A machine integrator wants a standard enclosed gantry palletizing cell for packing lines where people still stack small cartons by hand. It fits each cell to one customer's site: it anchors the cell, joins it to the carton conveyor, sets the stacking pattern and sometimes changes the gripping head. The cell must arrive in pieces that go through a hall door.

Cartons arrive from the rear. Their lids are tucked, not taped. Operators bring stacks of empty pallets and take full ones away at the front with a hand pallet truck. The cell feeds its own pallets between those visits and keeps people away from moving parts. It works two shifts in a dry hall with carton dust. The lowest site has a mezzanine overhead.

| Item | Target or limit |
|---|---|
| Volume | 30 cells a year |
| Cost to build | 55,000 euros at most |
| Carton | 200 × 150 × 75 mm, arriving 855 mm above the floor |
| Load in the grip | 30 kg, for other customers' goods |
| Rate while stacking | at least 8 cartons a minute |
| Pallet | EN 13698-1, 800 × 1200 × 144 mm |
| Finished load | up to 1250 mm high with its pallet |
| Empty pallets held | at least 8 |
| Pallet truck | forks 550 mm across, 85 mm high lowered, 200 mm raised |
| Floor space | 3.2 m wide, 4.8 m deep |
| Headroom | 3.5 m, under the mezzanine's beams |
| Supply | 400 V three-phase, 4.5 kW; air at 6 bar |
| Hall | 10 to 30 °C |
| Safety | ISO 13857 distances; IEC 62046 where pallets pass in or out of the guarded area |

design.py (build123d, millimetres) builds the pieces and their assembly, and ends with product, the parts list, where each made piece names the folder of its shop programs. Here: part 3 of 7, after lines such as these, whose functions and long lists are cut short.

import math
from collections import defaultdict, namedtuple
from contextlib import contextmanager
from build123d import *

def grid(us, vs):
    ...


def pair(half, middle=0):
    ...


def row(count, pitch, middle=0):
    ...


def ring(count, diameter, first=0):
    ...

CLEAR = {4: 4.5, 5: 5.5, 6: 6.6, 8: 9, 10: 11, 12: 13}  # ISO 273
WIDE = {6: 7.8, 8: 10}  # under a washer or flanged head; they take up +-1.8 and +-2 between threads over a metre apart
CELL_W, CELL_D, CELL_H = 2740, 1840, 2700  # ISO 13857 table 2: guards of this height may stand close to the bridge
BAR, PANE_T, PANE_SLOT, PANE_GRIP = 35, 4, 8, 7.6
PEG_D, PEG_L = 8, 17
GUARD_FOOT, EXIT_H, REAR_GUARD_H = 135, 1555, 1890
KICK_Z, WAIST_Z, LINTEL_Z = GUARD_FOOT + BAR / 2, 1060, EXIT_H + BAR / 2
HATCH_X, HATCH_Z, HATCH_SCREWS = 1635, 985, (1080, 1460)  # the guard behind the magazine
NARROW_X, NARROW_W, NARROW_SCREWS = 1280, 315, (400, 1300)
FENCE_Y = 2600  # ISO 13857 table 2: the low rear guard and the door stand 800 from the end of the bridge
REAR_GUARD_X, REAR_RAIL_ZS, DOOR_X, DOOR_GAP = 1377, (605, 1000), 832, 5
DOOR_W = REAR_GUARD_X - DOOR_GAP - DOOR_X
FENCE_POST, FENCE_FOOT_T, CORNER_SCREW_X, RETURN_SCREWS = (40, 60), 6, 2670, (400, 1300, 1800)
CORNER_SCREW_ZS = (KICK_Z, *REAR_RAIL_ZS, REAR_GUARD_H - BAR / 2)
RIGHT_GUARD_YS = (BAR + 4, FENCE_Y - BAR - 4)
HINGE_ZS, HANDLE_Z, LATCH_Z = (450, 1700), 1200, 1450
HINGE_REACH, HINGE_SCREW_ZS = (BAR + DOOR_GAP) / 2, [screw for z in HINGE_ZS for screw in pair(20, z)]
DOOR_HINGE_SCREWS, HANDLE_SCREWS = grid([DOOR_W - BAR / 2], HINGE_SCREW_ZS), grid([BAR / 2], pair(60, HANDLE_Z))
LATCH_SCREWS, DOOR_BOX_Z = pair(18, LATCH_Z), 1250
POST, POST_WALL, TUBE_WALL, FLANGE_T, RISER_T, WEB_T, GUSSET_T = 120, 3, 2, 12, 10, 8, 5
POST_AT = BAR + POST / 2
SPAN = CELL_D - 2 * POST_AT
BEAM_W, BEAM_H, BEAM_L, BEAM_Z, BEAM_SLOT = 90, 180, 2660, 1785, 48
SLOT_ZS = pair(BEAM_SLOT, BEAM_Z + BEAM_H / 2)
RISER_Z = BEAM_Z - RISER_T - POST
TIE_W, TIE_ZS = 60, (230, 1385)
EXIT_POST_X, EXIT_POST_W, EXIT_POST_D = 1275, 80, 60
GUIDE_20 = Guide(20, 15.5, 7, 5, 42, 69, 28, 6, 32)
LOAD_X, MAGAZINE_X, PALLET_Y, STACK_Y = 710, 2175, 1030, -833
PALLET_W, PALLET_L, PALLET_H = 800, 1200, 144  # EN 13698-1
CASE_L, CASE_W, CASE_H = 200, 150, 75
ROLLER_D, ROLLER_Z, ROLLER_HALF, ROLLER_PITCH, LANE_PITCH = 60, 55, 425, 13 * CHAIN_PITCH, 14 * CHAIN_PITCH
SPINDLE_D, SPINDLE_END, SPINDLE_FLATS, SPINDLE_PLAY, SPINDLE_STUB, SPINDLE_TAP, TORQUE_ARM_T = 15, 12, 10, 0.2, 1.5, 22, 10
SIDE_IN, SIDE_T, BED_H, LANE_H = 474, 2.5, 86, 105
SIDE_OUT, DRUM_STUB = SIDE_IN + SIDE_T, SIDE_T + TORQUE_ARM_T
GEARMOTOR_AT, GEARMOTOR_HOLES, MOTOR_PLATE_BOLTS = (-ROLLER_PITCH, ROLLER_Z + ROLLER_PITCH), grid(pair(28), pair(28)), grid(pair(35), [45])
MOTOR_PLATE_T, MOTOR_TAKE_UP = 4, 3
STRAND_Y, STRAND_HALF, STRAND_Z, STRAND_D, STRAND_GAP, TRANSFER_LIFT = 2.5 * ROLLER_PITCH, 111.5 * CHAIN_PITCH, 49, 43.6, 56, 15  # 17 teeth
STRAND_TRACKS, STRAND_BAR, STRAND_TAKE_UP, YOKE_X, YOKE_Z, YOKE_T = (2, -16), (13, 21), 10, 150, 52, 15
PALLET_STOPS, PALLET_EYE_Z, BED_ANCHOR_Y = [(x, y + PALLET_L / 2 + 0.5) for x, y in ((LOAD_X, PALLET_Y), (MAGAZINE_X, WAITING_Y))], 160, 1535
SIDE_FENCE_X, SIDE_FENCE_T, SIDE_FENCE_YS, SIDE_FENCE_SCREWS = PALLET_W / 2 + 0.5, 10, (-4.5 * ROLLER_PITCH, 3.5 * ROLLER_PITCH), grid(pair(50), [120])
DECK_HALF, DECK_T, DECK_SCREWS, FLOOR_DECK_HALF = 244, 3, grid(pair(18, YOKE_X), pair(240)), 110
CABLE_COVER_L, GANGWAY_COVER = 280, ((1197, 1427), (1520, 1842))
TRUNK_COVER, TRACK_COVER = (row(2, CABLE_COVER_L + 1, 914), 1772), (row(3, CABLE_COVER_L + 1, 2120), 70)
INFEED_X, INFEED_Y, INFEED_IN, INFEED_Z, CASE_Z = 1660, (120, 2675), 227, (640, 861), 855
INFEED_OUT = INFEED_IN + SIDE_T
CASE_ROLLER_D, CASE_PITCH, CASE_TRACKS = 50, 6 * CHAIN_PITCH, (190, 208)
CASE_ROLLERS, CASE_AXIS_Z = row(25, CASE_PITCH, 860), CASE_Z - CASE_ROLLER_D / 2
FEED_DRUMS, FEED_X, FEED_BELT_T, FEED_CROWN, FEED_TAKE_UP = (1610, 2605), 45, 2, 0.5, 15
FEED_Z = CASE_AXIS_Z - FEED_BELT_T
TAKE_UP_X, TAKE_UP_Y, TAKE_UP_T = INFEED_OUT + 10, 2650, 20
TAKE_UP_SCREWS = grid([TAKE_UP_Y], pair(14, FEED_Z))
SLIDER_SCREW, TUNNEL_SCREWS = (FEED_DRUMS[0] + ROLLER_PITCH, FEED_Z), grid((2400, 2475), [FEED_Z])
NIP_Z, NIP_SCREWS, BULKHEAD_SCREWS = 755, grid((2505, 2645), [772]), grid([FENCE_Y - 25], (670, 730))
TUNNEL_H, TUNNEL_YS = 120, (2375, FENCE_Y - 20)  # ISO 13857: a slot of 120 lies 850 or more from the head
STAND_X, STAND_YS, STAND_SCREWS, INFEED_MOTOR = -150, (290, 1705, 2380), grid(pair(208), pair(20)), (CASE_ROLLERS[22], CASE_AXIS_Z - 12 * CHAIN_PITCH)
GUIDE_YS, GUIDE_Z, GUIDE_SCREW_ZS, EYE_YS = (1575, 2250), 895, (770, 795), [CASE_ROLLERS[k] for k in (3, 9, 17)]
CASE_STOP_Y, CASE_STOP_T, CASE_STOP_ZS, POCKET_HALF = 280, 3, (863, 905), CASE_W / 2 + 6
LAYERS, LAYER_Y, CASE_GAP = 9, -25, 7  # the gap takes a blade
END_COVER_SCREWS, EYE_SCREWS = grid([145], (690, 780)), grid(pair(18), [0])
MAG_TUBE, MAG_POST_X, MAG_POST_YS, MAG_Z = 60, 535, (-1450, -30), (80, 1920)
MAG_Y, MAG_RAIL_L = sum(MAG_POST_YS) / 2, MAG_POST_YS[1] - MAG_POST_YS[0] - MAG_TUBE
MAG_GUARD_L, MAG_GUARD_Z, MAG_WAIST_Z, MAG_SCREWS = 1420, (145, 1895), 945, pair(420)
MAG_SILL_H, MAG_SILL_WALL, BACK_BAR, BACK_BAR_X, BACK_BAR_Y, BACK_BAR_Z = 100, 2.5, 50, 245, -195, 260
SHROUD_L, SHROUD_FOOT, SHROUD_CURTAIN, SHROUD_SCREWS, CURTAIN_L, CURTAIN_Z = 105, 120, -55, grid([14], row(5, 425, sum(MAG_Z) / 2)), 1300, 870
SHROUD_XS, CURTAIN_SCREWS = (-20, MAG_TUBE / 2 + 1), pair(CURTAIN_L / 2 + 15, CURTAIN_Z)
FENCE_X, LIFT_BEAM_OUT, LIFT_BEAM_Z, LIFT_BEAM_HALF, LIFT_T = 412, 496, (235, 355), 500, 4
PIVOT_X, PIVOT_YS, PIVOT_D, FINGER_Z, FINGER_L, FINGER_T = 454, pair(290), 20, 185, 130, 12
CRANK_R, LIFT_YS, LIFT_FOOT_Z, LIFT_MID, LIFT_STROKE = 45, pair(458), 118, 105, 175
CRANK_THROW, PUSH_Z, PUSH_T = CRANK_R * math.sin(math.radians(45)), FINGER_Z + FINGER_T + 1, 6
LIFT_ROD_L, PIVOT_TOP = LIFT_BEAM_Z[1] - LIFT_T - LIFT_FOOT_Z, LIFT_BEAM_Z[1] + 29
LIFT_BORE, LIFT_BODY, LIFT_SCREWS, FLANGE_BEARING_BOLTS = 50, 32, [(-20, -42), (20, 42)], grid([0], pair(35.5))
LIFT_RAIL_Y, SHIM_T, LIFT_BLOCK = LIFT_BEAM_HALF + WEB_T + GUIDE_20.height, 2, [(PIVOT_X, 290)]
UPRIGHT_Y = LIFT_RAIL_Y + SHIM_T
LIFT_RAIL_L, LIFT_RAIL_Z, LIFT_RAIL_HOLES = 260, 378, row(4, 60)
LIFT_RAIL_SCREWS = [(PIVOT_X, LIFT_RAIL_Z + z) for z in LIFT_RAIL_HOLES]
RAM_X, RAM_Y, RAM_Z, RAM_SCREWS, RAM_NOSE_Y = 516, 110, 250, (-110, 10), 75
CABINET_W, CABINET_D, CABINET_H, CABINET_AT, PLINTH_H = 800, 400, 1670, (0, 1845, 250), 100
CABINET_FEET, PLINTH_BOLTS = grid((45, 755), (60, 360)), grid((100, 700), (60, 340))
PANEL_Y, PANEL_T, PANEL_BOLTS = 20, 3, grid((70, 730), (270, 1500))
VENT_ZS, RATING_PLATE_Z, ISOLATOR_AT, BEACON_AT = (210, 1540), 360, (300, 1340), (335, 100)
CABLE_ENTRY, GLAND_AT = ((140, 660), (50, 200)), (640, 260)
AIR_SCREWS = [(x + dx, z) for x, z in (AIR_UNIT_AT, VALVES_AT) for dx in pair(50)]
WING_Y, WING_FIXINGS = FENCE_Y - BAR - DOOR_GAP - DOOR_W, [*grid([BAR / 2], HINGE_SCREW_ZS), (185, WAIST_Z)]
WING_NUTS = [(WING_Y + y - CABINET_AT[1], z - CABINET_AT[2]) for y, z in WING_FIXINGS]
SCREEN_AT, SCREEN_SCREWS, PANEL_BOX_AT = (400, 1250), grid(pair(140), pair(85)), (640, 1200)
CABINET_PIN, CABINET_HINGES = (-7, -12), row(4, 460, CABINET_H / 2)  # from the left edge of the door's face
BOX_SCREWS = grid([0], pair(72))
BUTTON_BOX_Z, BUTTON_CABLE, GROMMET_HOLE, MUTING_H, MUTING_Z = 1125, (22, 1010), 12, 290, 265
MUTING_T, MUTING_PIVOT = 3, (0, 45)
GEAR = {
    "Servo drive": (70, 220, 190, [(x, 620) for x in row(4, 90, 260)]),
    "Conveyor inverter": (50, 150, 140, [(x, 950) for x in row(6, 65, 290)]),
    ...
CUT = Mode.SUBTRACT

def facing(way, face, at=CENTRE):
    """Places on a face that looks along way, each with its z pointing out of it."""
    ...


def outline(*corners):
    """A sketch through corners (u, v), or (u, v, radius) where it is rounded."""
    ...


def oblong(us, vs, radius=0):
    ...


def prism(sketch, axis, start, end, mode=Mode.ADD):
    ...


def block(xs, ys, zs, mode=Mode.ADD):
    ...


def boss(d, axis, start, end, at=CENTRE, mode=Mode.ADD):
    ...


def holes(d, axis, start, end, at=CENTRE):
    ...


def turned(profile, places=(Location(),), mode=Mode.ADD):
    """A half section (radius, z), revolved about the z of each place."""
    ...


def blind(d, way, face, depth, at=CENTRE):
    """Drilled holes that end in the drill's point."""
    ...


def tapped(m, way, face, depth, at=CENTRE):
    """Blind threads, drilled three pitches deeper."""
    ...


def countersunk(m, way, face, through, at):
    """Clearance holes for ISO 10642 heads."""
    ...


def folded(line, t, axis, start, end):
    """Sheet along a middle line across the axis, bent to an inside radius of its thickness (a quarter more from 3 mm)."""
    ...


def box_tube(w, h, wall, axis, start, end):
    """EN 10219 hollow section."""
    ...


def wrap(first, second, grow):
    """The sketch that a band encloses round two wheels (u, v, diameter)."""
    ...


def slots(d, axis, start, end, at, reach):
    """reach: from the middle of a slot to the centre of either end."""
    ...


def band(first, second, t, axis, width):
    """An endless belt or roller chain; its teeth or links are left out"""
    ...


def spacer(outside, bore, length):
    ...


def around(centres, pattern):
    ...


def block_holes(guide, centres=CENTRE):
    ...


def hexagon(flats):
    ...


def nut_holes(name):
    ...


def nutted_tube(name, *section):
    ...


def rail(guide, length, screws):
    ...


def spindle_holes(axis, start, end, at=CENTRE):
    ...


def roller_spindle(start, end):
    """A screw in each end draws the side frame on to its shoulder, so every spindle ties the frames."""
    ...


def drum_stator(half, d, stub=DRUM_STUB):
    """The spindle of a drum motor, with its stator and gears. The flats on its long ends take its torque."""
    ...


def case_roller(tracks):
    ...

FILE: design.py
def make_transfer_cylinder():
    with BuildPart() as part:
        prism(oblong(pair(45), pair(45), 8), "Z", 0, YOKE_Z - 12)
        holes(63.1, "Z", 5, 5 + TRANSFER_LIFT + 12)
        holes(20.1, "Z", 5, YOKE_Z)
        holes(CLEAR[8], "Z", 0, YOKE_Z, grid(pair(35), pair(35)))  # floor anchors
    return part.part


def make_transfer_piston():
    with BuildPart() as part:
        turned([(0, 5), (31.5, 5), (31.5, 17), (10, 17), (10, YOKE_Z - 12), (35, YOKE_Z - 12), (35, YOKE_Z), (0, YOKE_Z)])
        holes(6, "Z", YOKE_Z - 12, YOKE_Z, grid([0], pair(25)))
    return part.part


def make_transfer_deck():
    """One on each side of the drum. Its screw heads lie 6 under the tops of the chains."""
    with BuildPart() as part:
        prism(oblong((CASE_ROLLER_D / 2 - 3, DECK_HALF), pair(STRAND_Y - STRAND_GAP / 2), 4), "Z", 0, DECK_T)
        holes(CLEAR[5], "Z", 0, DECK_T, DECK_SCREWS)
    return part.part


def make_side_fence():
    """The transfer runs the pallet against it, and so squares it."""
    with BuildPart() as part:
        through = (SIDE_FENCE_X, SIDE_FENCE_X + SIDE_FENCE_T)
        block(through, (SIDE_FENCE_YS[0] - 80, SIDE_FENCE_YS[1] + 80), pair(20, SIDE_FENCE_SCREWS[0][1]))
        holes(6, "X", *through, around(grid(SIDE_FENCE_YS, [0]), SIDE_FENCE_SCREWS))
    return part.part


def make_side_fence_bracket():
    """Held by the screws of two spindles. Its sensor reports that the pallet is home."""
    with BuildPart() as part:
        face, over = SIDE_FENCE_X + SIDE_FENCE_T + 2, BED_H + 5
        folded([(SIDE_OUT + 2, ROLLER_Z - 25), (SIDE_OUT + 2, over), (face, over), (face, PALLET_EYE_Z + 20)], 4, "Y", *pair(78))
        holes(CLEAR[8], "X", *pair(2, SIDE_OUT + 2), grid(pair(ROLLER_PITCH / 2), [ROLLER_Z]))
        holes(CLEAR[6], "X", *pair(2, face), SIDE_FENCE_SCREWS)
        holes(CLEAR[5], "X", *pair(2, face), around([(0, PALLET_EYE_Z)], EYE_SCREWS))
        holes(14, "X", *pair(2, face), [(0, PALLET_EYE_Z)])
    return part.part


def make_pallet_stop():
    """Behind each bed, with the sensor that reports its pallet"""
    with BuildPart() as part:
        folded([(2, PALLET_EYE_Z + 25), (2, 2), (70, 2)], 4, "X", -80, 80)
        holes(CLEAR[10], "Z", 0, 4, grid(pair(55), [42]))  # floor anchors
        countersunk(5, "-Y", 0, 4, around([(0, PALLET_EYE_Z)], EYE_SCREWS))
        holes(14, "Y", 0, 4, [(0, PALLET_EYE_Z)])
    return part.part


def make_bed_anchor_plate():
    """The load bed bears on it against the push of the transfer."""
    with BuildPart() as part:
        prism(oblong((-20, LOAD_X - SIDE_OUT), pair(70), 4), "Z", 0, WEB_T)
        holes(14, "Z", 0, WEB_T, grid([120], pair(40)))  # floor anchors
    return part.part


def make_floor_deck():
    """A step between the beds. It stands on its two long sides, whose arches the cables pass."""
    with BuildPart() as part:
        top, (front, rear) = YOKE_Z + YOKE_T + DECK_T / 2, pair(FLOOR_DECK_HALF)
        folded([(front, 0), (front, top), (rear, top), (rear, 0)], DECK_T, "X", *pair(DECK_HALF))
        prism(oblong((-175, 80), (-10, 54), 8), "Y", front - DECK_T, rear + DECK_T, CUT)
        holes(CLEAR[6], "Z", *pair(DECK_T / 2, top), grid(pair(DECK_HALF - 25), [0]))  # floor anchors
    return part.part


def make_cable_cover():
    """A hat section along x, over the cables on the floor"""
    with BuildPart() as part:
        side = [(48, 44), (48, 1), (70, 1)]
        folded([*[(-y, z) for y, z in reversed(side)], *side], 2, "X", *pair(CABLE_COVER_L / 2))
        holes(CLEAR[6], "Z", 0, 2, grid(pair(CABLE_COVER_L / 2 - 40), pair(62)))  # floor anchors
    return part.part


def make_gangway_cover():
    """Over the turn of the cables into the gangway"""
    with BuildPart() as part:
        (left, right), ys = GANGWAY_COVER
        folded([(left, 0), (left, 56), (right, 56), (right, 0)], DECK_T, "Y", *ys)
        prism(oblong(pair(47, TRUNK_COVER[1]), (-10, 42), 6), "X", left - DECK_T, right + DECK_T, CUT)
        holes(CLEAR[6], "Z", *pair(DECK_T / 2, 56), grid([left + 25], (ys[0] + 25, ys[1] - 12)))  # floor anchors
    return part.part


# ---------------------------------------------------------------- case infeed


def make_case_roller():
    return case_roller([*CASE_TRACKS, -CASE_TRACKS[1]])


def make_case_roller_spindle():
    return roller_spindle(*pair(INFEED_IN))


def make_feed_drum():
    return case_roller([])


def make_feed_drum_stator():
    return drum_stator(INFEED_IN, CASE_ROLLER_D)


def make_tail_roller():
    """Crowned under the belt, which centres it."""
    with BuildPart() as part:
        add(case_roller([]))
        for side in (-1, 1):
            start, end, radius = FEED_X + 50 * side, 181 * side, CASE_ROLLER_D / 2
            turned([(radius, start), (radius - FEED_CROWN, end), (radius + 1, end), (radius + 1, start)], facing("+X", 0), CUT)
    return part.part


def make_tail_roller_spindle():
    """Its ends slide in the side frames. A screw through each tensions and tracks the belt"""
    with BuildPart() as part:
        boss(SPINDLE_D, "X", *pair(TAKE_UP_X + 7))
        holes(8, "Y", *pair(SPINDLE_D), grid(pair(TAKE_UP_X), [0]))
    return part.part


def make_take_up_block():
    with BuildPart() as part:
        block(pair(TAKE_UP_T / 2), pair(10, TAKE_UP_Y), pair(24, FEED_Z))
        holes(CLEAR[6], "X", *pair(TAKE_UP_T / 2), TAKE_UP_SCREWS)
        holes(CLEAR[8], "Y", *pair(10, TAKE_UP_Y), [(0, FEED_Z)])
    return part.part


def make_feed_belt():
    return band((0, 0, CASE_ROLLER_D), (FEED_DRUMS[1] - FEED_DRUMS[0], 0, CASE_ROLLER_D), FEED_BELT_T, "X", 200)


def infeed_side():
    """As it stands on the right, with its web at x = 0 to SIDE_T."""
    web, (low, high) = SIDE_T / 2, INFEED_Z
    with BuildPart() as part:
        folded([(-32, low + web), (web, low + web), (web, high - web), (-21, high - web)], SIDE_T, "Y", *INFEED_Y)
        spindle_holes("X", 0, SIDE_T, [*grid(CASE_ROLLERS, [CASE_AXIS_Z]), (FEED_DRUMS[0], FEED_Z)])
        slots(SPINDLE_D + SPINDLE_PLAY, "X", 0, SIDE_T, [(FEED_DRUMS[1], FEED_Z)], (FEED_TAKE_UP, 0))
        holes(CLEAR[8], "X", 0, SIDE_T, [SLIDER_SCREW])
        holes(CLEAR[6], "X", 0, SIDE_T, TUNNEL_SCREWS + NIP_SCREWS + BULKHEAD_SCREWS)
        holes(CLEAR[6], "Z", low, low + SIDE_T, around(grid([-INFEED_IN], STAND_YS), STAND_SCREWS[2:]))
    return part.part


def make_infeed_right_side():
    with BuildPart() as part:
        add(infeed_side())
        nut_holes("Infeed right side")
        holes(50, "X", 0, SIDE_T, [INFEED_MOTOR])
        slots(CLEAR[6], "X", 0, SIDE_T, around([INFEED_MOTOR], GEARMOTOR_HOLES), (0, MOTOR_TAKE_UP))
    return part.part


def make_infeed_left_side():
    with BuildPart() as part:
        mirror(infeed_side(), Plane.YZ)
        nut_holes("Infeed left side")
    return part.part


def make_infeed_end_cover():
    with BuildPart() as part:
        side, front = INFEED_OUT + 1, INFEED_Y[0] - 4
        folded([(-side, 160), (-side, front), (side, front), (side, 160)], 2, "Z", *INFEED_Z)
        holes(CLEAR[6], "X", -side - 1, side + 1, END_COVER_SCREWS)
    return part.part


def make_case_stop():
    """It bridges the rollers within the head's reach, held by the screws of the first two spindles."""
    with BuildPart() as part:
        side, face, heel = INFEED_OUT + CASE_STOP_T / 2, CASE_STOP_Y - CASE_STOP_T / 2, CASE_ROLLERS[0] - 12
        folded([(-side, heel), (-side, face), (side, face), (side, heel)], CASE_STOP_T, "Z", *CASE_STOP_ZS)
        for x in pair(side):
            block(pair(CASE_STOP_T / 2, x), (heel, CASE_ROLLERS[1] + 20), (CASE_AXIS_Z - 15, CASE_STOP_ZS[0]))
        holes(CLEAR[8], "X", *pair(side + CASE_STOP_T), grid(CASE_ROLLERS[:2], [CASE_AXIS_Z]))
    return part.part


def make_case_pocket_plate():
    """Two lead the case in to the stop, and lie under the tips of the blades. Turned over for the left one"""
    with BuildPart() as part:
        prism(outline((POCKET_HALF, 0), (POCKET_HALF + 45, 0), (POCKET_HALF + 45, 330, 4), (POCKET_HALF + 32, 330, 4), (POCKET_HALF, CASE_L, 100)), "Z", *pair(2))
    return part.part


def make_infeed_bulkhead():
    """It closes the infeed under its nip guard, where it passes the rear guard"""
    with BuildPart() as part:
        side = INFEED_IN - 1
        folded([(-side, FENCE_Y - 45), (-side, FENCE_Y), (side, FENCE_Y), (side, FENCE_Y - 45)], 2, "Z", INFEED_Z[0] + 6, NIP_Z - 2)
        nut_holes("Infeed bulkhead")
    return part.part


def make_slider_bed():
    with BuildPart() as part:
        side, top = INFEED_IN - SIDE_T / 2, CASE_Z - FEED_BELT_T - SIDE_T / 2 - 0.2
        folded([(-side, 815), (-side, top), (side, top), (side, 815)], SIDE_T, "Y", FEED_DRUMS[0] + 40, FEED_DRUMS[1] - 30 - FEED_TAKE_UP)
        nut_holes("Slider bed")
    return part.part


def make_nip_guard():
    """It lies 4 under the belt, and keeps fingers from the tail roller outside the guards"""
    with BuildPart() as part:
        side, top = INFEED_IN - SIDE_T / 2, CASE_Z - CASE_ROLLER_D - 2 * FEED_BELT_T - 4 - SIDE_T / 2
        folded([(-side, NIP_Z), (-side, top), (side, top), (side, NIP_Z)], SIDE_T, "Y", NIP_SCREWS[0][0] - 30, INFEED_Y[1])
        nut_holes("Nip guard")
    return part.part


def make_infeed_tunnel():
    """Keeps an arm that reaches in with the cases away from the head"""
    with BuildPart() as part:
        side, top = INFEED_OUT + PANE_T / 2, CASE_Z + TUNNEL_H + PANE_T / 2
        folded([(-side, FEED_Z - 20), (-side, top), (side, top), (side, FEED_Z - 20)], PANE_T, "Y", *TUNNEL_YS)
        holes(8, "X", *pair(side + PANE_T), TUNNEL_SCREWS)
    return part.part


def make_stand_post():
    with BuildPart() as part:
        box_tube(80, 80, TUBE_WALL, "Z", WEB_T, INFEED_Z[0] - 40)
    return part.part


def make_stand_arm():
    return nutted_tube("Stand arm", 80, 40, TUBE_WALL, "X", *pair(INFEED_OUT))


def make_stand_foot():
    with BuildPart() as part:
        prism(oblong((-80, 160), pair(80), 6), "Z", 0, WEB_T)
        holes(14, "Z", 0, WEB_T, [(0, 0), *grid((-60, 140), pair(60))])  # vent and floor anchors
    return part.part


def make_case_guide():
    with BuildPart() as part:
        half = (GUIDE_YS[1] - GUIDE_YS[0]) / 2
        block((0, 10), pair(half + 300), pair(15))
        countersunk(6, "-X", 0, 10, grid(pair(half), [0]))
    return part.part


def make_guide_rod():
    with BuildPart() as part:
        boss(12, "Z", 0, 230)
        tapped(6, "-Z", 0, 17)
    return part.part


def make_guide_post():
    with BuildPart() as part:
        block((0, 20), pair(15), (755, GUIDE_Z + 20))
        holes(CLEAR[6], "X", 0, 20, grid([0], GUIDE_SCREW_ZS))
        holes(12.2, "X", 0, 20, [(0, GUIDE_Z)])
        holes(6, "Z", GUIDE_Z, GUIDE_Z + 20, [(10, 0)])
    return part.part


def make_star_knob():
    with BuildPart() as part:
        turned([(0, 0), (3, 0), (3, 20), (7, 20), (7, 30), (18, 32), (18, 42), (0, 42)])
        holes(11, "Z", 30, 42, ring(7, 40))
    return part.part


def make_sensor_bracket():
    with BuildPart() as part:
        prism(outline((-22, 755, 5), (22, 755, 5), (22, 860, 5), (55, 875, 5), (55, 925, 5), (-55, 925, 5), (-55, 875, 5), (-22, 860, 5)), "X", -SIDE_T, 0)
        holes(CLEAR[6], "X", -SIDE_T, 0, grid([0], GUIDE_SCREW_ZS))
        holes(CLEAR[5], "X", -SIDE_T, 0, around([(0, GUIDE_Z)], EYE_SCREWS))
        holes(14, "X", -SIDE_T, 0, [(0, GUIDE_Z)])
        holes(20, "X", -SIDE_T, 0, [(0, CASE_AXIS_Z)])  # clears a spindle's screw
    return part.part


def make_photo_eye():
    """It looks toward -z, through the sheet that it is screwed to."""
    with BuildPart() as part:
        prism(oblong(pair(25), pair(12), 3), "Z", 0, 30)
        holes(12, "Z", 0, 2)
        holes(5, "Z", 0, 11, EYE_SCREWS)
    return part.part


# ---------------------------------------------------------------- magazine and destacker


def make_magazine_front_post():
    return nutted_tube("Magazine front post", MAG_TUBE, MAG_TUBE, TUBE_WALL, "Z", *MAG_Z)


def make_magazine_rear_post():
    return nutted_tube("Magazine rear post", MAG_TUBE, MAG_TUBE, TUBE_WALL, "Z", *MAG_Z)


def magazine_rail(name, height, wall):
    """The side guard is screwed to its +x face."""
    return nutted_tube(name, MAG_TUBE, height, wall, "Y", *pair(MAG_RAIL_L / 2))


def make_magazine_top_rail():
    return magazine_rail("Magazine top rail", MAG_TUBE, TUBE_WALL)


def make_magazine_waist_rail():
    return magazine_rail("Magazine waist rail", MAG_TUBE, TUBE_WALL)


def make_magazine_sill():
    return magazine_rail("Magazine sill", MAG_SILL_H, MAG_SILL_WALL)


def cross_tube(size):
    with BuildPart() as part:
        box_tube(size, size, TUBE_WALL, "X", *pair(MAG_POST_X - MAG_TUBE / 2))
        holes(4, "Z", -size / 2, 0)  # vent
    return part.part


def make_magazine_header():
    return cross_tube(MAG_TUBE)


def make_magazine_cross_tube():
    return cross_tube(BACK_BAR)


def make_stack_back_bar():
    with BuildPart() as part:
        box_tube(BACK_BAR, BACK_BAR, TUBE_WALL, "Z", BACK_BAR_Z, MAG_Z[1] - 5)
    return part.part


def make_stack_back_sheet():
    with BuildPart() as part:
        prism(oblong((-BACK_BAR_X - 110, BACK_BAR_X + 110), (BACK_BAR_Z, MAG_WAIST_Z - 35), 4), "Y", 0, 1.5)
    return part.part


def make_magazine_post_cap():
    with BuildPart() as part:
        prism(oblong(pair(MAG_TUBE / 2 - 1), pair(MAG_TUBE / 2 - 1), 5), "Z", 0, 3)
    return part.part


def make_magazine_foot_plate():
    with BuildPart() as part:
        prism(oblong(pair(MAG_TUBE / 2 - 1), pair(MAG_TUBE / 2 - 1), 5), "Z", -WEB_T, 0)
        holes(16, "Z", -WEB_T, 0)
    return part.part


def make_levelling_foot():
    with BuildPart() as part:
        turned([(0, 0), (45, 0), (45, 5), (34, 14), (12, 20), (12, 32), (8, 32), (8, 170), (0, 170)])
        holes(CLEAR[8], "Z", 0, 20, grid([0], pair(33)))  # floor anchors
    return part.part


def make_right_curtain_shroud():
    """It laps the magazine's front post; it shields the light curtain from trucks."""
    with BuildPart() as part:
        lip, web = SHROUD_XS
        folded([(web, 27), (web, -SHROUD_L), (lip, -SHROUD_L)], 2, "Z", SHROUD_FOOT, MAG_Z[1])
        holes(CLEAR[6], "X", web - 1, web + 1, SHROUD_SCREWS + grid([SHROUD_CURTAIN], CURTAIN_SCREWS))
    return part.part


def make_shroud_cap():
    with BuildPart() as part:
        prism(oblong((SHROUD_XS[0], SHROUD_XS[1] + 1), (-SHROUD_L - 1, -1), 3), "Z", 0, 2)
    return part.part


def make_left_curtain_shroud():
    with BuildPart() as part:
        mirror(make_right_curtain_shroud(), Plane.YZ)
    return part.part

def make_stack_fence():
    """Its flared ends lead the stack in. The fingers swing out under it."""
    with BuildPart() as part:
        mid, straight, shoulder = LIFT_T / 2, 530, 310
        folded([(mid + 30, -straight - 70), (mid, -straight), (mid, straight), (mid + 30, straight + 70)], LIFT_T, "Z", PUSH_Z + 4, shoulder)
        side = [(straight - 15, shoulder), (straight - 15, 360, 4), (480, 395, 4)]
        prism(outline(*side, *[(-c[0], *c[1:]) for c in reversed(side)]), "X", 0, LIFT_T)
    return part.part


def make_lift_beam():
    with BuildPart() as part:
        (low, top), leg = LIFT_BEAM_Z, LIFT_BEAM_OUT - LIFT_T / 2
        folded([(FENCE_X + LIFT_T, top - LIFT_T / 2), (leg, top - LIFT_T / 2), (leg, low)], LIFT_T, "Y", *pair(LIFT_BEAM_HALF))
        holes(PIVOT_D + 4, "Z", top - LIFT_T, top, grid([PIVOT_X], PIVOT_YS))
        holes(CLEAR[8], "Z", top - LIFT_T, top, around(grid([PIVOT_X], PIVOT_YS), FLANGE_BEARING_BOLTS))
        holes(CLEAR[8], "Z", top - LIFT_T, top, grid([PIVOT_X], LIFT_YS))
        holes(CLEAR[6], "X", leg - LIFT_T, leg + LIFT_T, [(RAM_Y + y, RAM_Z) for y in RAM_SCREWS])
    return part.part


def make_lift_end_plate():
    with BuildPart() as part:
        prism(oblong((FENCE_X + LIFT_T, LIFT_BEAM_OUT), LIFT_BEAM_Z, 3), "Y", *pair(WEB_T / 2))
        holes(CLEAR[5], "Y", *pair(WEB_T / 2), block_holes(GUIDE_20, LIFT_BLOCK))
    return part.part


def make_guide_upright():
    """Welded over the magazine's sill. Its rail takes the stack's tilt off the rod of the lift cylinder."""
    with BuildPart() as part:
        (inner, outer), sill, low, top = pair(20, PIVOT_X), MAG_POST_X - MAG_TUBE / 2, LIFT_FOOT_Z - WEB_T, LIFT_RAIL_Z + LIFT_RAIL_L / 2
        ledge = MAG_Z[0] + MAG_SILL_H
        foot = [(inner, low), (sill, low), (sill, ledge), (sill + 40, ledge), (sill + 40, ledge + 10)]
        prism(outline(*foot, (outer, ledge + 80, 30), (outer, top, 4), (inner, top, 4)), "Y", *pair(FLANGE_T / 2))
        holes(5, "Y", *pair(FLANGE_T / 2), LIFT_RAIL_SCREWS)
    return part.part


def make_lift_rail():
    return rail(GUIDE_20, LIFT_RAIL_L, LIFT_RAIL_HOLES)


def make_rail_shim():
    """Peeled to suit the welded uprights"""
    with BuildPart() as part:
        block(pair(LIFT_RAIL_L / 2), pair(GUIDE_20.rail_w / 2), (-SHIM_T, 0))
        holes(CLEAR[5], "Z", -SHIM_T, 0, grid(LIFT_RAIL_HOLES, [0]))
    return part.part


def make_bush_plate():
    with BuildPart() as part:
        block((FENCE_X + LIFT_T - PIVOT_X, LIFT_BEAM_OUT - LIFT_T - PIVOT_X), pair(35), (0, WEB_T))
        holes(24, "Z", 0, WEB_T)
    return part.part


def make_pivot_bush():
    return spacer(24.04, PIVOT_D + 0.1, WEB_T)


def make_lift_foot():
    with BuildPart() as part:
        sill, half = MAG_POST_X - MAG_TUBE / 2 - PIVOT_X, UPRIGHT_Y - LIFT_YS[1]
        prism(outline((-LIFT_BODY - 2, -half, 4), (sill, -half), (sill, half), (-LIFT_BODY - 2, half, 4)), "Z", -WEB_T, 0)
        holes(8, "Z", -WEB_T, 0, LIFT_SCREWS)
    return part.part


def make_lift_cylinder():
    with BuildPart() as part:
        prism(oblong(pair(LIFT_BODY), pair(LIFT_BODY + 20), 4), "Z", 0, WEB_T)
        prism(oblong(pair(LIFT_BODY), pair(LIFT_BODY), 6), "Z", WEB_T, LIFT_ROD_L - 7)
        holes(LIFT_BORE + 0.1, "Z", 20, 35 + LIFT_STROKE)
        holes(16.1, "Z", 20, LIFT_ROD_L)
        holes(CLEAR[8], "Z", 0, WEB_T, LIFT_SCREWS)
    return part.part


def make_lift_piston():
    with BuildPart() as part:
        boss(LIFT_BORE, "Z", 20, 35)
        boss(16, "Z", 35, LIFT_ROD_L)
        holes(8, "Z", LIFT_ROD_L - 16, LIFT_ROD_L)
    return part.part


def make_flange_bearing():
    with BuildPart() as part:
        prism(outline((0, -62, 11), (34, 0, 28), (0, 62, 11), (-34, 0, 28)), "Z", 0, 8)
        boss(50, "Z", 8, 18)
        holes(28.1, "Z", 0, 18)
        holes(36.1, "Z", 3.95, 14.05)
        holes(CLEAR[8], "Z", 0, 8, FLANGE_BEARING_BOLTS)
    return part.part


def make_flange_bearing_ring():
    with BuildPart() as part:
        turned([(10.05, 1), (14, 1), (14, 4), (18, 4), (18, 14), (14, 14), (14, 19), (16, 19), (16, 29), (10.05, 29)])
        holes(6, "X", 0, 16, [(0, 24)])
    return part.part


def make_finger_shaft():
    with BuildPart() as part:
        boss(PIVOT_D, "Z", 0, PIVOT_TOP - FINGER_Z)
        tapped(8, "+Z", PIVOT_TOP - FINGER_Z, 16)
    return part.part


def make_shaft_end_washer():
    """It hangs the finger's shaft, and so the stack, on the bearing's ring."""
    return spacer(30, 8.4, 3)


def make_finger():
    """Blade and crank in one."""
    with BuildPart() as part:
        pin = (CRANK_THROW, -CRANK_THROW)
        prism(outline((-18, 0), (18, 0), (18, 40), (11, FINGER_L, 8), (-11, FINGER_L, 8), (-18, 40)), "Z", 0, FINGER_T)
        prism(wrap((0, 0, 44), (*pin, 24), 0), "Z", 0, FINGER_T)
        holes(PIVOT_D + 0.3, "Z", 0, FINGER_T)
        holes(8, "Z", 0, FINGER_T, [pin])
    return part.part


def make_crank_pin():
    with BuildPart() as part:
        turned([(0, -13), (4, -13), (4, 0), (5, 0), (5, 8.2), (8, 8.2), (8, 15), (0, 15)])
        prism(hexagon(5), "Z", 11, 15, CUT)
    return part.part


def make_push_bar():
    """A Scotch yoke for both cranks."""
    with BuildPart() as part:
        prism(oblong((470, 532), (-350, 286), 6), "Z", 0, PUSH_T)
        for y in PIVOT_YS:
            prism(wrap((PIVOT_X + CRANK_THROW - 2, y - CRANK_THROW, 10.3), (PIVOT_X + CRANK_R + 2, y - CRANK_THROW, 10.3), 0), "Z", 0, PUSH_T, CUT)
        holes(CLEAR[6], "Z", 0, PUSH_T, grid([RAM_X], pair(10, RAM_Y + RAM_NOSE_Y)))
    return part.part


def make_finger_cylinder():
    with BuildPart() as part:
        boss(31, "Y", -110, 10)
        for y in RAM_SCREWS:
            prism(oblong(pair(20), pair(20), 4), "Y", *pair(16, y))
        holes(25.1, "Y", -95, -80 + 2 * CRANK_THROW)
        prism(hexagon(10.1), "Y", -95, 30, CUT)
        holes(6, "X", -20, -13, grid(RAM_SCREWS, [0]))
    return part.part


def make_finger_piston():
    with BuildPart() as part:
        foot = PUSH_Z + PUSH_T - RAM_Z
        boss(25, "Y", -95, -80)
        prism(hexagon(10), "Y", -80, RAM_NOSE_Y)
        block(pair(10), pair(18, RAM_NOSE_Y), (foot, 12))
        holes(6, "Z", foot, foot + 12, grid([0], pair(10, RAM_NOSE_Y)))
    return part.part


# ---------------------------------------------------------------- cabinet and safety gear


def make_cabinet():
    with BuildPart() as part:
        block((0, CABINET_W), (0, CABINET_D - 20), (0, CABINET_H))
        block((2, CABINET_W - 2), (2, CABINET_D - 22), (2, CABINET_H - 2), CUT)
        block((25, CABINET_W - 25), (100, CABINET_D), (25, CABINET_H - 25), CUT)
        boss(16, "Y", 2, PANEL_Y, PANEL_BOLTS)
        holes(8, "Y", 4, PANEL_Y, PANEL_BOLTS)
        boss(12, "Y", 2, 12, AIR_SCREWS)  # rivet nuts
        holes(6, "Y", 0, 12, AIR_SCREWS)
        boss(12, "X", CABINET_W - 12, CABINET_W - 2, WING_NUTS)
        holes(6, "X", CABINET_W - 12, CABINET_W, WING_NUTS)
        holes(CLEAR[8], "Z", 0, 2, PLINTH_BOLTS)
        block(*CABLE_ENTRY, (0, 2), CUT)
        holes(22.3, "Z", 0, 2, [GLAND_AT])
        for z in VENT_ZS:
            block((0, 2), pair(62, CABINET_D / 2), pair(62, z), CUT)
        prism(oblong(pair(55, CABINET_D / 2), pair(40, RATING_PLATE_Z), 3), "X", -1, 0)  # rating plate
        boss(5, "X", -2, -1, grid(pair(49, CABINET_D / 2), pair(34, RATING_PLATE_Z)))  # its rivets
        x, y = CABINET_PIN[0], CABINET_D + CABINET_PIN[1]
        for z in CABINET_HINGES:  # each has a heel that stops the door
            block((-24, 0), (y - 20, y + CABINET_PIN[1]), pair(30, z))
            for side in (-1, 1):
                prism(oblong(pair(6, x), (y - 16, y + 6), 3), "Z", z + side * 15.05, z + side * 30)
            holes(6, "Z", *pair(30, z), [(x, y)])
        holes(22.3, "X", 0, 2, [ISOLATOR_AT])
        holes(22.3, "Z", CABINET_H - 2, CABINET_H, [BEACON_AT])
    return part.part


def make_cabinet_door():
    with BuildPart() as part:
        block((2, CABINET_W - 2), (-19.9, 0), (2, CABINET_H - 2))
        block((4, CABINET_W - 4), (-20, -2), (4, CABINET_H - 4), CUT)
        for z in CABINET_HINGES:
            boss(12, "Z", *pair(15, z), [CABINET_PIN])
            block((CABINET_PIN[0], 3), pair(4, CABINET_PIN[1]), pair(15, z))
            holes(6.1, "Z", *pair(15, z), [CABINET_PIN])
        holes(CLEAR[5], "Y", -2, 0, around([SCREEN_AT], SCREEN_SCREWS))
        holes(CLEAR[6], "Y", -2, 0, around([PANEL_BOX_AT], BOX_SCREWS))
        holes(GROMMET_HOLE, "Y", -2, 0, [PANEL_BOX_AT])
        block(pair(14, CABINET_W - 50), (0, 14), pair(70, CABINET_H / 2))  # lock
        block(pair(130, SCREEN_AT[0]), (-2, 0), pair(95, SCREEN_AT[1]), CUT)
    return part.part


def make_touch_panel():
    with BuildPart() as part:
        prism(oblong(pair(150), pair(105), 6), "Y", 0, 14)
        block(pair(129), (-45, 0), pair(94))
        block(pair(112), (13, 14), pair(75), CUT)
        holes(5, "Y", 0, 11, SCREEN_SCREWS)
    return part.part


def make_hinge_pin():
    with BuildPart() as part:
        boss(6, "Z", -30, 30)
    return part.part


def make_cabinet_plinth():
    with BuildPart() as part:
        block((0, CABINET_W), (0, CABINET_D), (-PLINTH_H, 0))
        block((3, CABINET_W - 3), (3, CABINET_D - 3), (10 - PLINTH_H, -10), CUT)
        block((130, 670), (45, 320), (-PLINTH_H, 0), CUT)
        block((140, 660), (0, 3), (-85, -15), CUT)  # cable way into the cell
        holes(8, "Z", -10, 0, PLINTH_BOLTS)
        holes(16, "Z", -PLINTH_H, 10 - PLINTH_H, CABINET_FEET)
    return part.part


def make_vent_grille():
    with BuildPart() as part:
        prism(oblong(pair(75), pair(75), 6), "X", -8, 0)
        block((0, 20), pair(62), pair(62))
        for z in row(7, 16):
            block((-8, 20), pair(55), pair(3, z), CUT)
    return part.part


def make_main_switch():
    with BuildPart() as part:
        prism(oblong(pair(33), pair(33), 5), "Z", 0, 10)
        boss(52, "Z", 10, 24)
        block(pair(30), pair(7), (24, 44))
        boss(22, "Z", -16, 0)
    return part.part


def make_mains_gland():
    with BuildPart() as part:
        turned([(7.05, -11), (11, -11), (11, 0), (13, 0), (13, 24), (10, 28), (7.05, 28)])
        prism(hexagon(27), "Z", 0, 5)
        holes(14.1, "Z", 0, 5)
    return part.part


def make_entry_frame():
    """Its brushes are left out"""
    with BuildPart() as part:
        (left, right), (front, rear) = CABLE_ENTRY
        block((left, right), (front, rear), (-6, 2))
        block((left - 8, right + 8), (front - 8, rear + 8), (2, 8))
        prism(oblong((left + 4, right - 4), (front + 4, rear - 4), 8), "Z", -6, 8, CUT)
    return part.part


def make_earth_stud():
    with BuildPart() as part:
        boss(14, "Z", 0, 4)
        prism(hexagon(10), "Z", 4, 9)
        boss(6, "Z", 9, 12)
    return part.part


def make_ring_nut():
    with BuildPart() as part:
        prism(hexagon(30), "Z", 0, 6)
        holes(22, "Z", 0, 6)
    return part.part


def make_beacon_stem():
    with BuildPart() as part:
        turned([(0, -14), (11, -14), (11, 0), (25, 0), (25, 8), (11, 14), (11, 95), (27, 105), (27, 140), (0, 140)])
    return part.part


def beacon_lens():
    with BuildPart() as part:
        boss(54, "Z", 0, 52)
        chamfer(part.edges().filter_by(GeomType.CIRCLE), 2)
    return part.part


def make_green_beacon_lens():
    return beacon_lens()


def make_red_beacon_lens():
    return beacon_lens()


def make_mounting_plate():
    with BuildPart() as part:
        prism(oblong((50, CABINET_W - 50), (250, 1520), 5), "Y", 0, PANEL_T)
        holes(WIDE[8], "Y", 0, PANEL_T, PANEL_BOLTS)
        nut_holes("Mounting plate")
    return part.part


def switchgear(name):
    """A unit on the mounting plate: its case, two lugs, and a step for the terminals at top and bottom."""
    width, height, depth, _ = GEAR[name]
    with BuildPart() as part:
        block(pair(width / 2), (0, depth - 15), pair(height / 2))
        block(pair(width / 2), (0, depth), pair(height / 2 - 15))
        block(pair(12), (0, 3), pair(height / 2 + 17))
        holes(CLEAR[5], "Y", 0, 3, grid([0], pair(height / 2 + 9)))
    return part.part


def make_servo_drive():
    return switchgear("Servo drive")


def make_conveyor_inverter():
    return switchgear("Conveyor inverter")


def make_plc():
    return switchgear("PLC")


def make_safety_controller():
    return switchgear("Safety controller")


def make_power_supply():
    return switchgear("Power supply")


def make_breaker_block():
    return switchgear("Breaker block")


def make_contactor():
    return switchgear("Contactor")


def make_braking_resistor():
    return switchgear("Braking resistor")


def make_terminal_block():
    return switchgear("Terminal block")


def make_air_service_unit():
    with BuildPart() as part:
        block(pair(60), (-4, 0), pair(15))
        block(pair(35), (-64, -4), pair(28))
        boss(44, "Z", -120, 80, [(0, -36)])
        boss(40, "Y", -78, -64)  # gauge
        holes(CLEAR[6], "Y", -4, 0, grid(pair(50), [0]))
    return part.part


def make_valve_block():
    with BuildPart() as part:
        block(pair(60), (-4, 0), pair(15))
        block(pair(40), (-30, -4), pair(55))
        for x in row(4, 20):
            block(pair(9, x), (-62, -30), pair(50))
        holes(CLEAR[6], "Y", -4, 0, grid(pair(50), [0]))
    return part.part


def make_light_curtain():
    """Its back is the plane x = 0, and it looks along +x."""
    with BuildPart() as part:
        prism(oblong((0, 26), pair(16), 3), "Z", *pair(CURTAIN_L / 2))
        block((0, 3), pair(12), pair(CURTAIN_L / 2 + 24))
        holes(CLEAR[6], "X", 0, 3, [(0, z - CURTAIN_Z) for z in CURTAIN_SCREWS])
    return part.part


def make_light_curtain_window():
    with BuildPart() as part:
        prism(outline((26, -15), (40, -15, 4), (40, 15, 4), (26, 15)), "Z", *pair(CURTAIN_L / 2))
    return part.part


def make_muting_hood():
    with BuildPart() as part:
        mid = MUTING_T / 2
        folded([(60, mid), (mid, mid), (mid, MUTING_H - mid), (102, MUTING_H - mid)], MUTING_T, "X", -60, 60)
        holes(CLEAR[10], "Z", 0, MUTING_T, grid(pair(35), [35]))  # floor anchors
        holes(CLEAR[6], "Z", MUTING_H - MUTING_T, MUTING_H, [MUTING_PIVOT])
    return part.part


def make_muting_sensor():
    """It looks along +x. It is aimed, and then clamped under its hood by one screw."""
    with BuildPart() as part:
        top = MUTING_H - MUTING_T
        prism(oblong(pair(22), pair(12), 3), "Z", MUTING_Z - 25, top)
        boss(18, "X", 22, 32, [(0, MUTING_Z)])
        holes(6, "Z", top - 11, top)
    return part.part


def make_grommet():
    with BuildPart() as part:
        neck, lip = GROMMET_HOLE / 2, GROMMET_HOLE / 2 + 0.6
        turned([(2.5, 2), (7, 2), (8, 0), (neck, 0), (neck, -POST_WALL), (lip, -POST_WALL), (neck - 1, -POST_WALL - 3), (2.5, -POST_WALL - 3)])
    return part.part


def make_button_box():
    with BuildPart() as part:
        prism(oblong(pair(46), pair(62), 8), "Y", -70, 0)
        block(pair(12), (-3, 0), pair(82))
        prism(oblong(pair(47), pair(63)) - oblong(pair(45), pair(61), 7), "Y", -52, -51, CUT)  # seam of the lid
        holes(7, "Y", -70, -66, grid(pair(36), pair(52)))  # its screws
        holes(CLEAR[6], "Y", -3, 0, BOX_SCREWS)
    return part.part


def push_button(d, height):
    with BuildPart() as part:
        turned([(0, 0), (11, 0), (11, height - 8), (d / 2, height - 8), (d / 2, height, 3), (0, height)])
    return part.part


def make_stop_button():
    return push_button(34, 24)


def make_reset_button():
    return push_button(26, 12)


def make_start_button():
    return push_button(26, 12)


def make_selector_knob():
    with BuildPart() as part:
        add(push_button(26, 12))
        prism(oblong(pair(3), pair(12), 2), "Z", 9, 24)
    return part.part


def make_name_board():
    with BuildPart() as part:
        prism(oblong(pair(220), pair(80), 3), "Y", -3, 0)
    return part.part


def make_warning_board():
    with BuildPart() as part:
        prism(oblong(pair(51), pair(105), 3), "Y", -3, 0)
    return part.part


def make_notice_board():
    with BuildPart() as part:
        prism(oblong(pair(95), pair(80), 3), "X", 0, 3)
    return part.part


def hinge_leaf(side):
    """One leaf of a hinge whose riveted pin is the z axis."""
    with BuildPart() as part:
        block((side * 9, side * 34), (-12, 0), pair(36))
        block((0, side * 12), (-8, 0), (side * 0.05, side * 36))
        boss(16, "Z", side * 0.05, side * 36)
        holes(CLEAR[6] if side > 0 else 6, "Y", -12, 0, grid([side * HINGE_REACH], pair(20)))
        if side > 0:
            turned([(0, 1), (4, 1), (4, -36.05), (7, -36.05), (7, -39), (0, -39)])
            block((0, 8), (0, HINGE_REACH - 4), (0.05, 36))  # stops the door at a right angle, clear of the screws' tips
        else:
            holes(8.1, "Z", -36, 0)
    return part.part


def make_fixed_hinge_leaf():
    return hinge_leaf(1)


def make_door_hinge_leaf():
    return hinge_leaf(-1)


def make_door_handle():
    with BuildPart() as part:
        prism(outline((0, -70), (45, -70, 15), (45, 70, 15), (0, 70), (0, 50), (32, 50, 6), (32, -50, 6), (0, -50)), "X", -10, 10)
        holes(6, "Y", 0, 12, grid([0], pair(60)))
    return part.part


def make_door_switch():
    """The door shuts against its face y = 0."""
    with BuildPart() as part:
        prism(oblong((0, 30), (-45, 0), 3), "Z", *pair(45, LATCH_Z))
        holes(6, "X", 0, 12, grid([-DOOR_GAP - BAR / 2], LATCH_SCREWS))
    return part.part


def make_hinge_post():
    return nutted_tube("Hinge post", *FENCE_POST, TUBE_WALL, "Z", FENCE_FOOT_T, REAR_GUARD_H)


def make_corner_post():
    return nutted_tube("Corner post", *FENCE_POST[::-1], TUBE_WALL, "Z", FENCE_FOOT_T, REAR_GUARD_H)


def make_fence_foot():
    with BuildPart() as part:
        prism(oblong(pair(60), pair(60), 6), "Z", 0, FENCE_FOOT_T)
        holes(CLEAR[10], "Z", 0, FENCE_FOOT_T, [(0, 0), *grid(pair(45), pair(45))])  # vent and floor anchors
    return part.part


def make_guard_spacer():
    return spacer(25, CLEAR[6], POST_AT - BEAM_W / 2 - BAR)


# ---------------------------------------------------------------- what the cell handles


def make_pallet():
    with BuildPart() as part:
        runners = ((-350, 100), (0, 145), (350, 100))
        for x, width in runners:
            block(pair(width / 2, x), pair(PALLET_L / 2), (0, 22))
        for y in row(3, (PALLET_L - 145) / 2):
            for x, width in runners:
                block(pair(width / 2, x), pair(72.5, y), (22, 100))
            block(pair(PALLET_W / 2), pair(72.5, y), (100, 122))
        for x, width in ((-327.5, 145), (-164, 100), (0, 145), (164, 100), (327.5, 145)):
            block(pair(width / 2, x), pair(PALLET_L / 2), (122, PALLET_H))
    return part.part


def make_case():
    with BuildPart() as part:
        block(pair(CASE_W / 2), pair(CASE_L / 2), (0, CASE_H))
        chamfer(part.edges(), 2)
    return part.part


def make_case_layer():
    """Three columns across and one along; every other layer is turned round, to bind the load."""
    with BuildPart() as part:
        short, long = CASE_W + CASE_GAP, CASE_L + CASE_GAP
        block(pair((3 * long + short) / 2 - 12), pair(2.5 * long - 12), (0, CASE_H - 8))
        with Locations(*[(x, y, CASE_H / 2 + 1) for x, y in grid(row(3, long, short / 2), row(7, short))]):
            Box(CASE_L, CASE_W, CASE_H - 2)
        with Locations(*[(-1.5 * long, y, CASE_H / 2 + 1) for y in row(5, long)]):
            Box(CASE_W, CASE_L, CASE_H - 2)
    return part.part


# ---------------------------------------------------------------- guards
# A guard is laid out in its own x (along) and z (up), from its left end at floor level. Its screws go in from -y.
# uprights: the middles of its mullions. bays: for each bay, the heights of its rails. open: cells (bay, tier) without a pane.

Guard = namedtuple("Guard", "width low high uprights bays screws open", defaults=[()])
SIDE_TIES = (*TIE_ZS, RISER_Z + POST / 2)
FRONT_MULLION, INFEED_MULLION = 1405 - BAR, 1925 - REAR_GUARD_X
REAR_MULLIONS = (INFEED_MULLION, (INFEED_MULLION + CELL_W - REAR_GUARD_X - BAR / 2) / 2)


def side_guard(width):
    middle = width / 2
    return Guard(width, GUARD_FOOT, CELL_H, [middle], [[WAIST_Z], [WAIST_Z]], [*grid(pair(SPAN / 2, middle), (KICK_Z, WAIST_Z)), *grid([middle], SIDE_TIES)])


def right_guard():
    """It runs on past the frame, at its full height, to the rear guard."""
    guard, width = side_guard(CELL_D - 2 * RIGHT_GUARD_YS[0]), RIGHT_GUARD_YS[1] - RIGHT_GUARD_YS[0]
    return guard._replace(width=width, uprights=[*guard.uprights, guard.width - BAR / 2], bays=[[WAIST_Z]] * 3, screws=guard.screws + grid([width - BAR / 2], RETURN_SCREWS))


BEAM_FIXINGS = {"Front guard": grid([FRONT_MULLION], SLOT_ZS)}
BACK_FIXINGS = {
    "Hatch guard": grid((BAR / 2, CELL_W - HATCH_X - BAR / 2), HATCH_SCREWS),
    "Rear guard": grid([BAR / 2], HINGE_SCREW_ZS) + around([(INFEED_MULLION, DOOR_BOX_Z)], BOX_SCREWS),
    "Wing guard": grid([DOOR_W - BAR / 2], LATCH_SCREWS),
}
WIDE_FIXINGS = {"Door": DOOR_HINGE_SCREWS, "Wing guard": WING_FIXINGS}  # in wide holes, under washers
GUARDS = {
    "Left guard": side_guard(CELL_D),
    "Right guard": right_guard(),
    "Front guard": Guard(CELL_W - BAR, EXIT_H, CELL_H, [FRONT_MULLION], [[], []], [(x - BAR, LINTEL_Z) for x in (POST_AT, EXIT_POST_X, CELL_W - POST_AT)]),
    "Narrow guard": Guard(NARROW_W, GUARD_FOOT, EXIT_H - 4, [], [[]], grid([BAR / 2], NARROW_SCREWS)),
    "Hatch guard": Guard(CELL_W - HATCH_X, HATCH_Z, EXIT_H, [], [[]], grid([CELL_W - POST_AT - HATCH_X], (HATCH_Z + BAR / 2, EXIT_H - BAR / 2))),
    "Rear guard": Guard(CELL_W - REAR_GUARD_X, GUARD_FOOT, REAR_GUARD_H, REAR_MULLIONS, [REAR_RAIL_ZS] * 3, grid([CORNER_SCREW_X - REAR_GUARD_X], CORNER_SCREW_ZS), [(0, 1)]),
    "Door": Guard(DOOR_W, GUARD_FOOT, REAR_GUARD_H, [], [[WAIST_Z]], DOOR_HINGE_SCREWS + HANDLE_SCREWS),
    "Wing guard": Guard(DOOR_W, GUARD_FOOT, REAR_GUARD_H, [], [[WAIST_Z]], WING_FIXINGS),
    "Magazine guard": Guard(MAG_GUARD_L, *MAG_GUARD_Z, [], [[MAG_WAIST_Z]], grid([MAG_GUARD_L / 2 + y for y in MAG_SCREWS], (MAG_GUARD_Z[0] + BAR / 2, MAG_WAIST_Z, MAG_GUARD_Z[1] - BAR / 2))),
}

# ends: "peg" or "screw" for each end. joints, pins, screws: how far along it the holes of each kind lie. hole: the size of the screws' holes.
Bar = namedtuple("Bar", "length ends joints pins screws hole")
CUT_LIST = {}  # the sizes of each different bar and pane, by its name


def listed(name, sizes):
    """Enters a bar or pane in the cut list, unless its like is there; one that differs from its namesake takes the next letter."""
    for entry in (*CUT_LIST, name, *(f"{name} {letter}" for letter in "BCDEFGHJK")):
        if CUT_LIST.setdefault(entry, sizes) == sizes:
            return entry


def lay_out(name):
    """The members of a guard, as (piece, place): its long rails, its uprights, and the rails and panes of each bay."""
    guard, half = GUARDS[name], BAR / 2
    screws = [*guard.screws, *BEAM_FIXINGS.get(name, ()), *BACK_FIXINGS.get(name, ())]
    xs, levels = [half, *guard.uprights, guard.width - half], [[], *guard.bays, []]

    def hole(fixings):
        return WIDE[6] if set(fixings) & set(WIDE_FIXINGS.get(name, ())) else CLEAR[6]

    def level_bar(role, z, start, end, ends, joints=()):
        zero, turn = (end, -90) if ends == ("peg", "screw") else (start, 90)  # it is measured from its screwed end
        fixings = [(u, v) for u, v in screws if v == z and start < u < end]
        sizes = Bar(end - start, (max(ends), min(ends)), [x - start for x in joints], [], sorted(abs(u - zero) for u, _ in fixings), hole(fixings))
        return listed(f"{name} {role}", sizes), Pos(zero, 0, z) * Rot(0, turn, 0)

    long_rails = [level_bar(role, z, BAR, guard.width - BAR, ("peg", "peg"), guard.uprights) for role, z in (("long rail", guard.low + half), ("long rail", guard.high - half))]
    uprights, bays, foot = [], [], guard.low + BAR
    for x, left, right in zip(xs, levels, levels[1:]):
        fixings = [(u, v) for u, v in screws if u == x]
        role, end = ("mullion", "screw") if x in guard.uprights else ("stile", "peg")
        joints, pins = [sorted(z - foot for z in zs) for zs in (set(left) ^ set(right), set(left) & set(right))]
        sizes = Bar(guard.high - BAR - foot, (end, end), joints, pins, sorted(v - foot for _, v in fixings), hole(fixings))
        uprights.append((listed(f"{name} {role}", sizes), Pos(x, 0, foot)))
    for k, (left, right) in enumerate(zip(xs, xs[1:])):
        rails = [level_bar("cross rail", z, left + half, right - half, tuple("peg" if z in levels[n] else "screw" for n in (k, k + 2))) for z in guard.bays[k]]
        zs, panes = [guard.low + half, *guard.bays[k], guard.high - half], []
        for tier, (low, high) in enumerate(zip(zs, zs[1:])):
            if (k, tier) not in guard.open:
                sizes = (right - left - BAR + 2 * PANE_GRIP, high - low - BAR + 2 * PANE_GRIP)
                panes.append((listed(f"{name} pane", sizes), Pos((left + right) / 2, 0, (low + high) / 2 + PANE_GRIP - PANE_SLOT)))
        bays.append((rails, panes))
    return long_rails, uprights, bays


LAYOUTS = {name: lay_out(name) for name in GUARDS}


def guard_bar(name):
    """A length of the guard profile along z: pane slots toward +-x, webs that carry the screw heads, and a core hole for M6."""
    bar = CUT_LIST[name]
    with BuildPart() as part:
        with BuildSketch():
            RectangleRounded(BAR, BAR, 1.5)
            with Locations(*grid([0], pair(11))):
                Rectangle(8, 10, mode=CUT)
            with Locations(*grid(pair(10.75), pair(10.25))):
                Rectangle(10.5, 11.5, mode=CUT)
            with Locations(*grid(pair((BAR - PANE_SLOT) / 2), [0])):
                Rectangle(PANE_SLOT, PANE_T + 0.4, mode=CUT)
            Circle(2.5, mode=CUT)
        extrude(amount=bar.length)
        for end, way, face in zip(bar.ends, ("-Z", "+Z"), (0, bar.length)):
            if end == "peg":
                blind(PEG_D, way, face, PEG_L + 1)
            else:
                tapped(6, way, face, 17)
        if bar.joints:
            holes(CLEAR[6], "X", *pair(BAR / 2), grid([0], bar.joints))
        if bar.pins:
            holes(PEG_D, "X", *pair(BAR / 2), grid([0], bar.pins))
        if bar.screws:
            holes(bar.hole, "Y", *pair(BAR / 2), grid([0], bar.screws))
    return part.part


def guard_pane(name):
    width, height = CUT_LIST[name]
    with BuildPart() as part:
        Box(width, PANE_T, height)
    return part.part


def make_corner_joint():
    with BuildPart() as part:
        Box(BAR, BAR, BAR)
        chamfer(part.edges(), 1.5)
        for axis in "XZ":
            boss(PEG_D + 0.09, axis, 0, BAR / 2 + PEG_L)
        block((BAR / 2 - PANE_SLOT, BAR), pair(PANE_T / 2 + 0.2), (BAR / 2 - PANE_SLOT, BAR), CUT)
    return part.part


def make_left_guard_long_rail():
    return guard_bar("Left guard long rail")


def make_left_guard_long_rail_b():
    return guard_bar("Left guard long rail B")


def make_left_guard_stile():
    return guard_bar("Left guard stile")


def make_left_guard_mullion():
    return guard_bar("Left guard mullion")


def make_left_guard_cross_rail():
    return guard_bar("Left guard cross rail")


def make_left_guard_pane():
    return guard_pane("Left guard pane")


def make_left_guard_pane_b():
    return guard_pane("Left guard pane B")


def make_right_guard_long_rail():
    return guard_bar("Right guard long rail")


def make_right_guard_long_rail_b():
    return guard_bar("Right guard long rail B")


def make_right_guard_mullion():
    return guard_bar("Right guard mullion")


def make_right_guard_stile():
    return guard_bar("Right guard stile")


def make_right_guard_cross_rail():
    return guard_bar("Right guard cross rail")


def make_right_guard_pane():
    return guard_pane("Right guard pane")


def make_right_guard_pane_b():
    return guard_pane("Right guard pane B")


def make_right_guard_cross_rail_b():
    return guard_bar("Right guard cross rail B")


def make_right_guard_cross_rail_c():
    return guard_bar("Right guard cross rail C")


def make_right_guard_pane_c():
    return guard_pane("Right guard pane C")


def make_right_guard_pane_d():
    return guard_pane("Right guard pane D")


def make_front_guard_long_rail():
    return guard_bar("Front guard long rail")


def make_front_guard_long_rail_b():
    return guard_bar("Front guard long rail B")


def make_front_guard_stile():
    return guard_bar("Front guard stile")


def make_front_guard_mullion():
    return guard_bar("Front guard mullion")


def make_front_guard_pane():
    return guard_pane("Front guard pane")


def make_front_guard_pane_b():
    return guard_pane("Front guard pane B")


def make_narrow_guard_long_rail():
    return guard_bar("Narrow guard long rail")


def make_narrow_guard_stile():
    return guard_bar("Narrow guard stile")


def make_narrow_guard_stile_b():
    return guard_bar("Narrow guard stile B")


def make_narrow_guard_pane():
    return guard_pane("Narrow guard pane")


def make_hatch_guard_long_rail():
    return guard_bar("Hatch guard long rail")


def make_hatch_guard_stile():
    return guard_bar("Hatch guard stile")


def make_hatch_guard_pane():
    return guard_pane("Hatch guard pane")


def make_rear_guard_long_rail():
    return guard_bar("Rear guard long rail")


def make_rear_guard_stile():
    return guard_bar("Rear guard stile")


def make_rear_guard_mullion():
    return guard_bar("Rear guard mullion")


def make_rear_guard_mullion_b():
    return guard_bar("Rear guard mullion B")


def make_rear_guard_stile_b():
    return guard_bar("Rear guard stile B")


def make_rear_guard_cross_rail():
    return guard_bar("Rear guard cross rail")


def make_rear_guard_pane():
    return guard_pane("Rear guard pane")


def make_rear_guard_pane_b():
    return guard_pane("Rear guard pane B")


def make_rear_guard_cross_rail_b():
    return guard_bar("Rear guard cross rail B")


def make_rear_guard_pane_c():
    return guard_pane("Rear guard pane C")


def make_rear_guard_pane_d():
    return guard_pane("Rear guard pane D")


def make_rear_guard_pane_e():
    return guard_pane("Rear guard pane E")


def make_rear_guard_cross_rail_c():
    return guard_bar("Rear guard cross rail C")


def make_door_long_rail():
    return guard_bar("Door long rail")


def make_door_stile():
    return guard_bar("Door stile")


def make_door_stile_b():
    return guard_bar("Door stile B")


def make_door_cross_rail():
    return guard_bar("Door cross rail")


def make_door_pane():
    return guard_pane("Door pane")


def make_door_pane_b():
    return guard_pane("Door pane B")


def make_wing_guard_stile():
    return guard_bar("Wing guard stile")


def make_wing_guard_cross_rail():
    return guard_bar("Wing guard cross rail")


def make_magazine_guard_long_rail():
    return guard_bar("Magazine guard long rail")


def make_magazine_guard_stile():
    return guard_bar("Magazine guard stile")
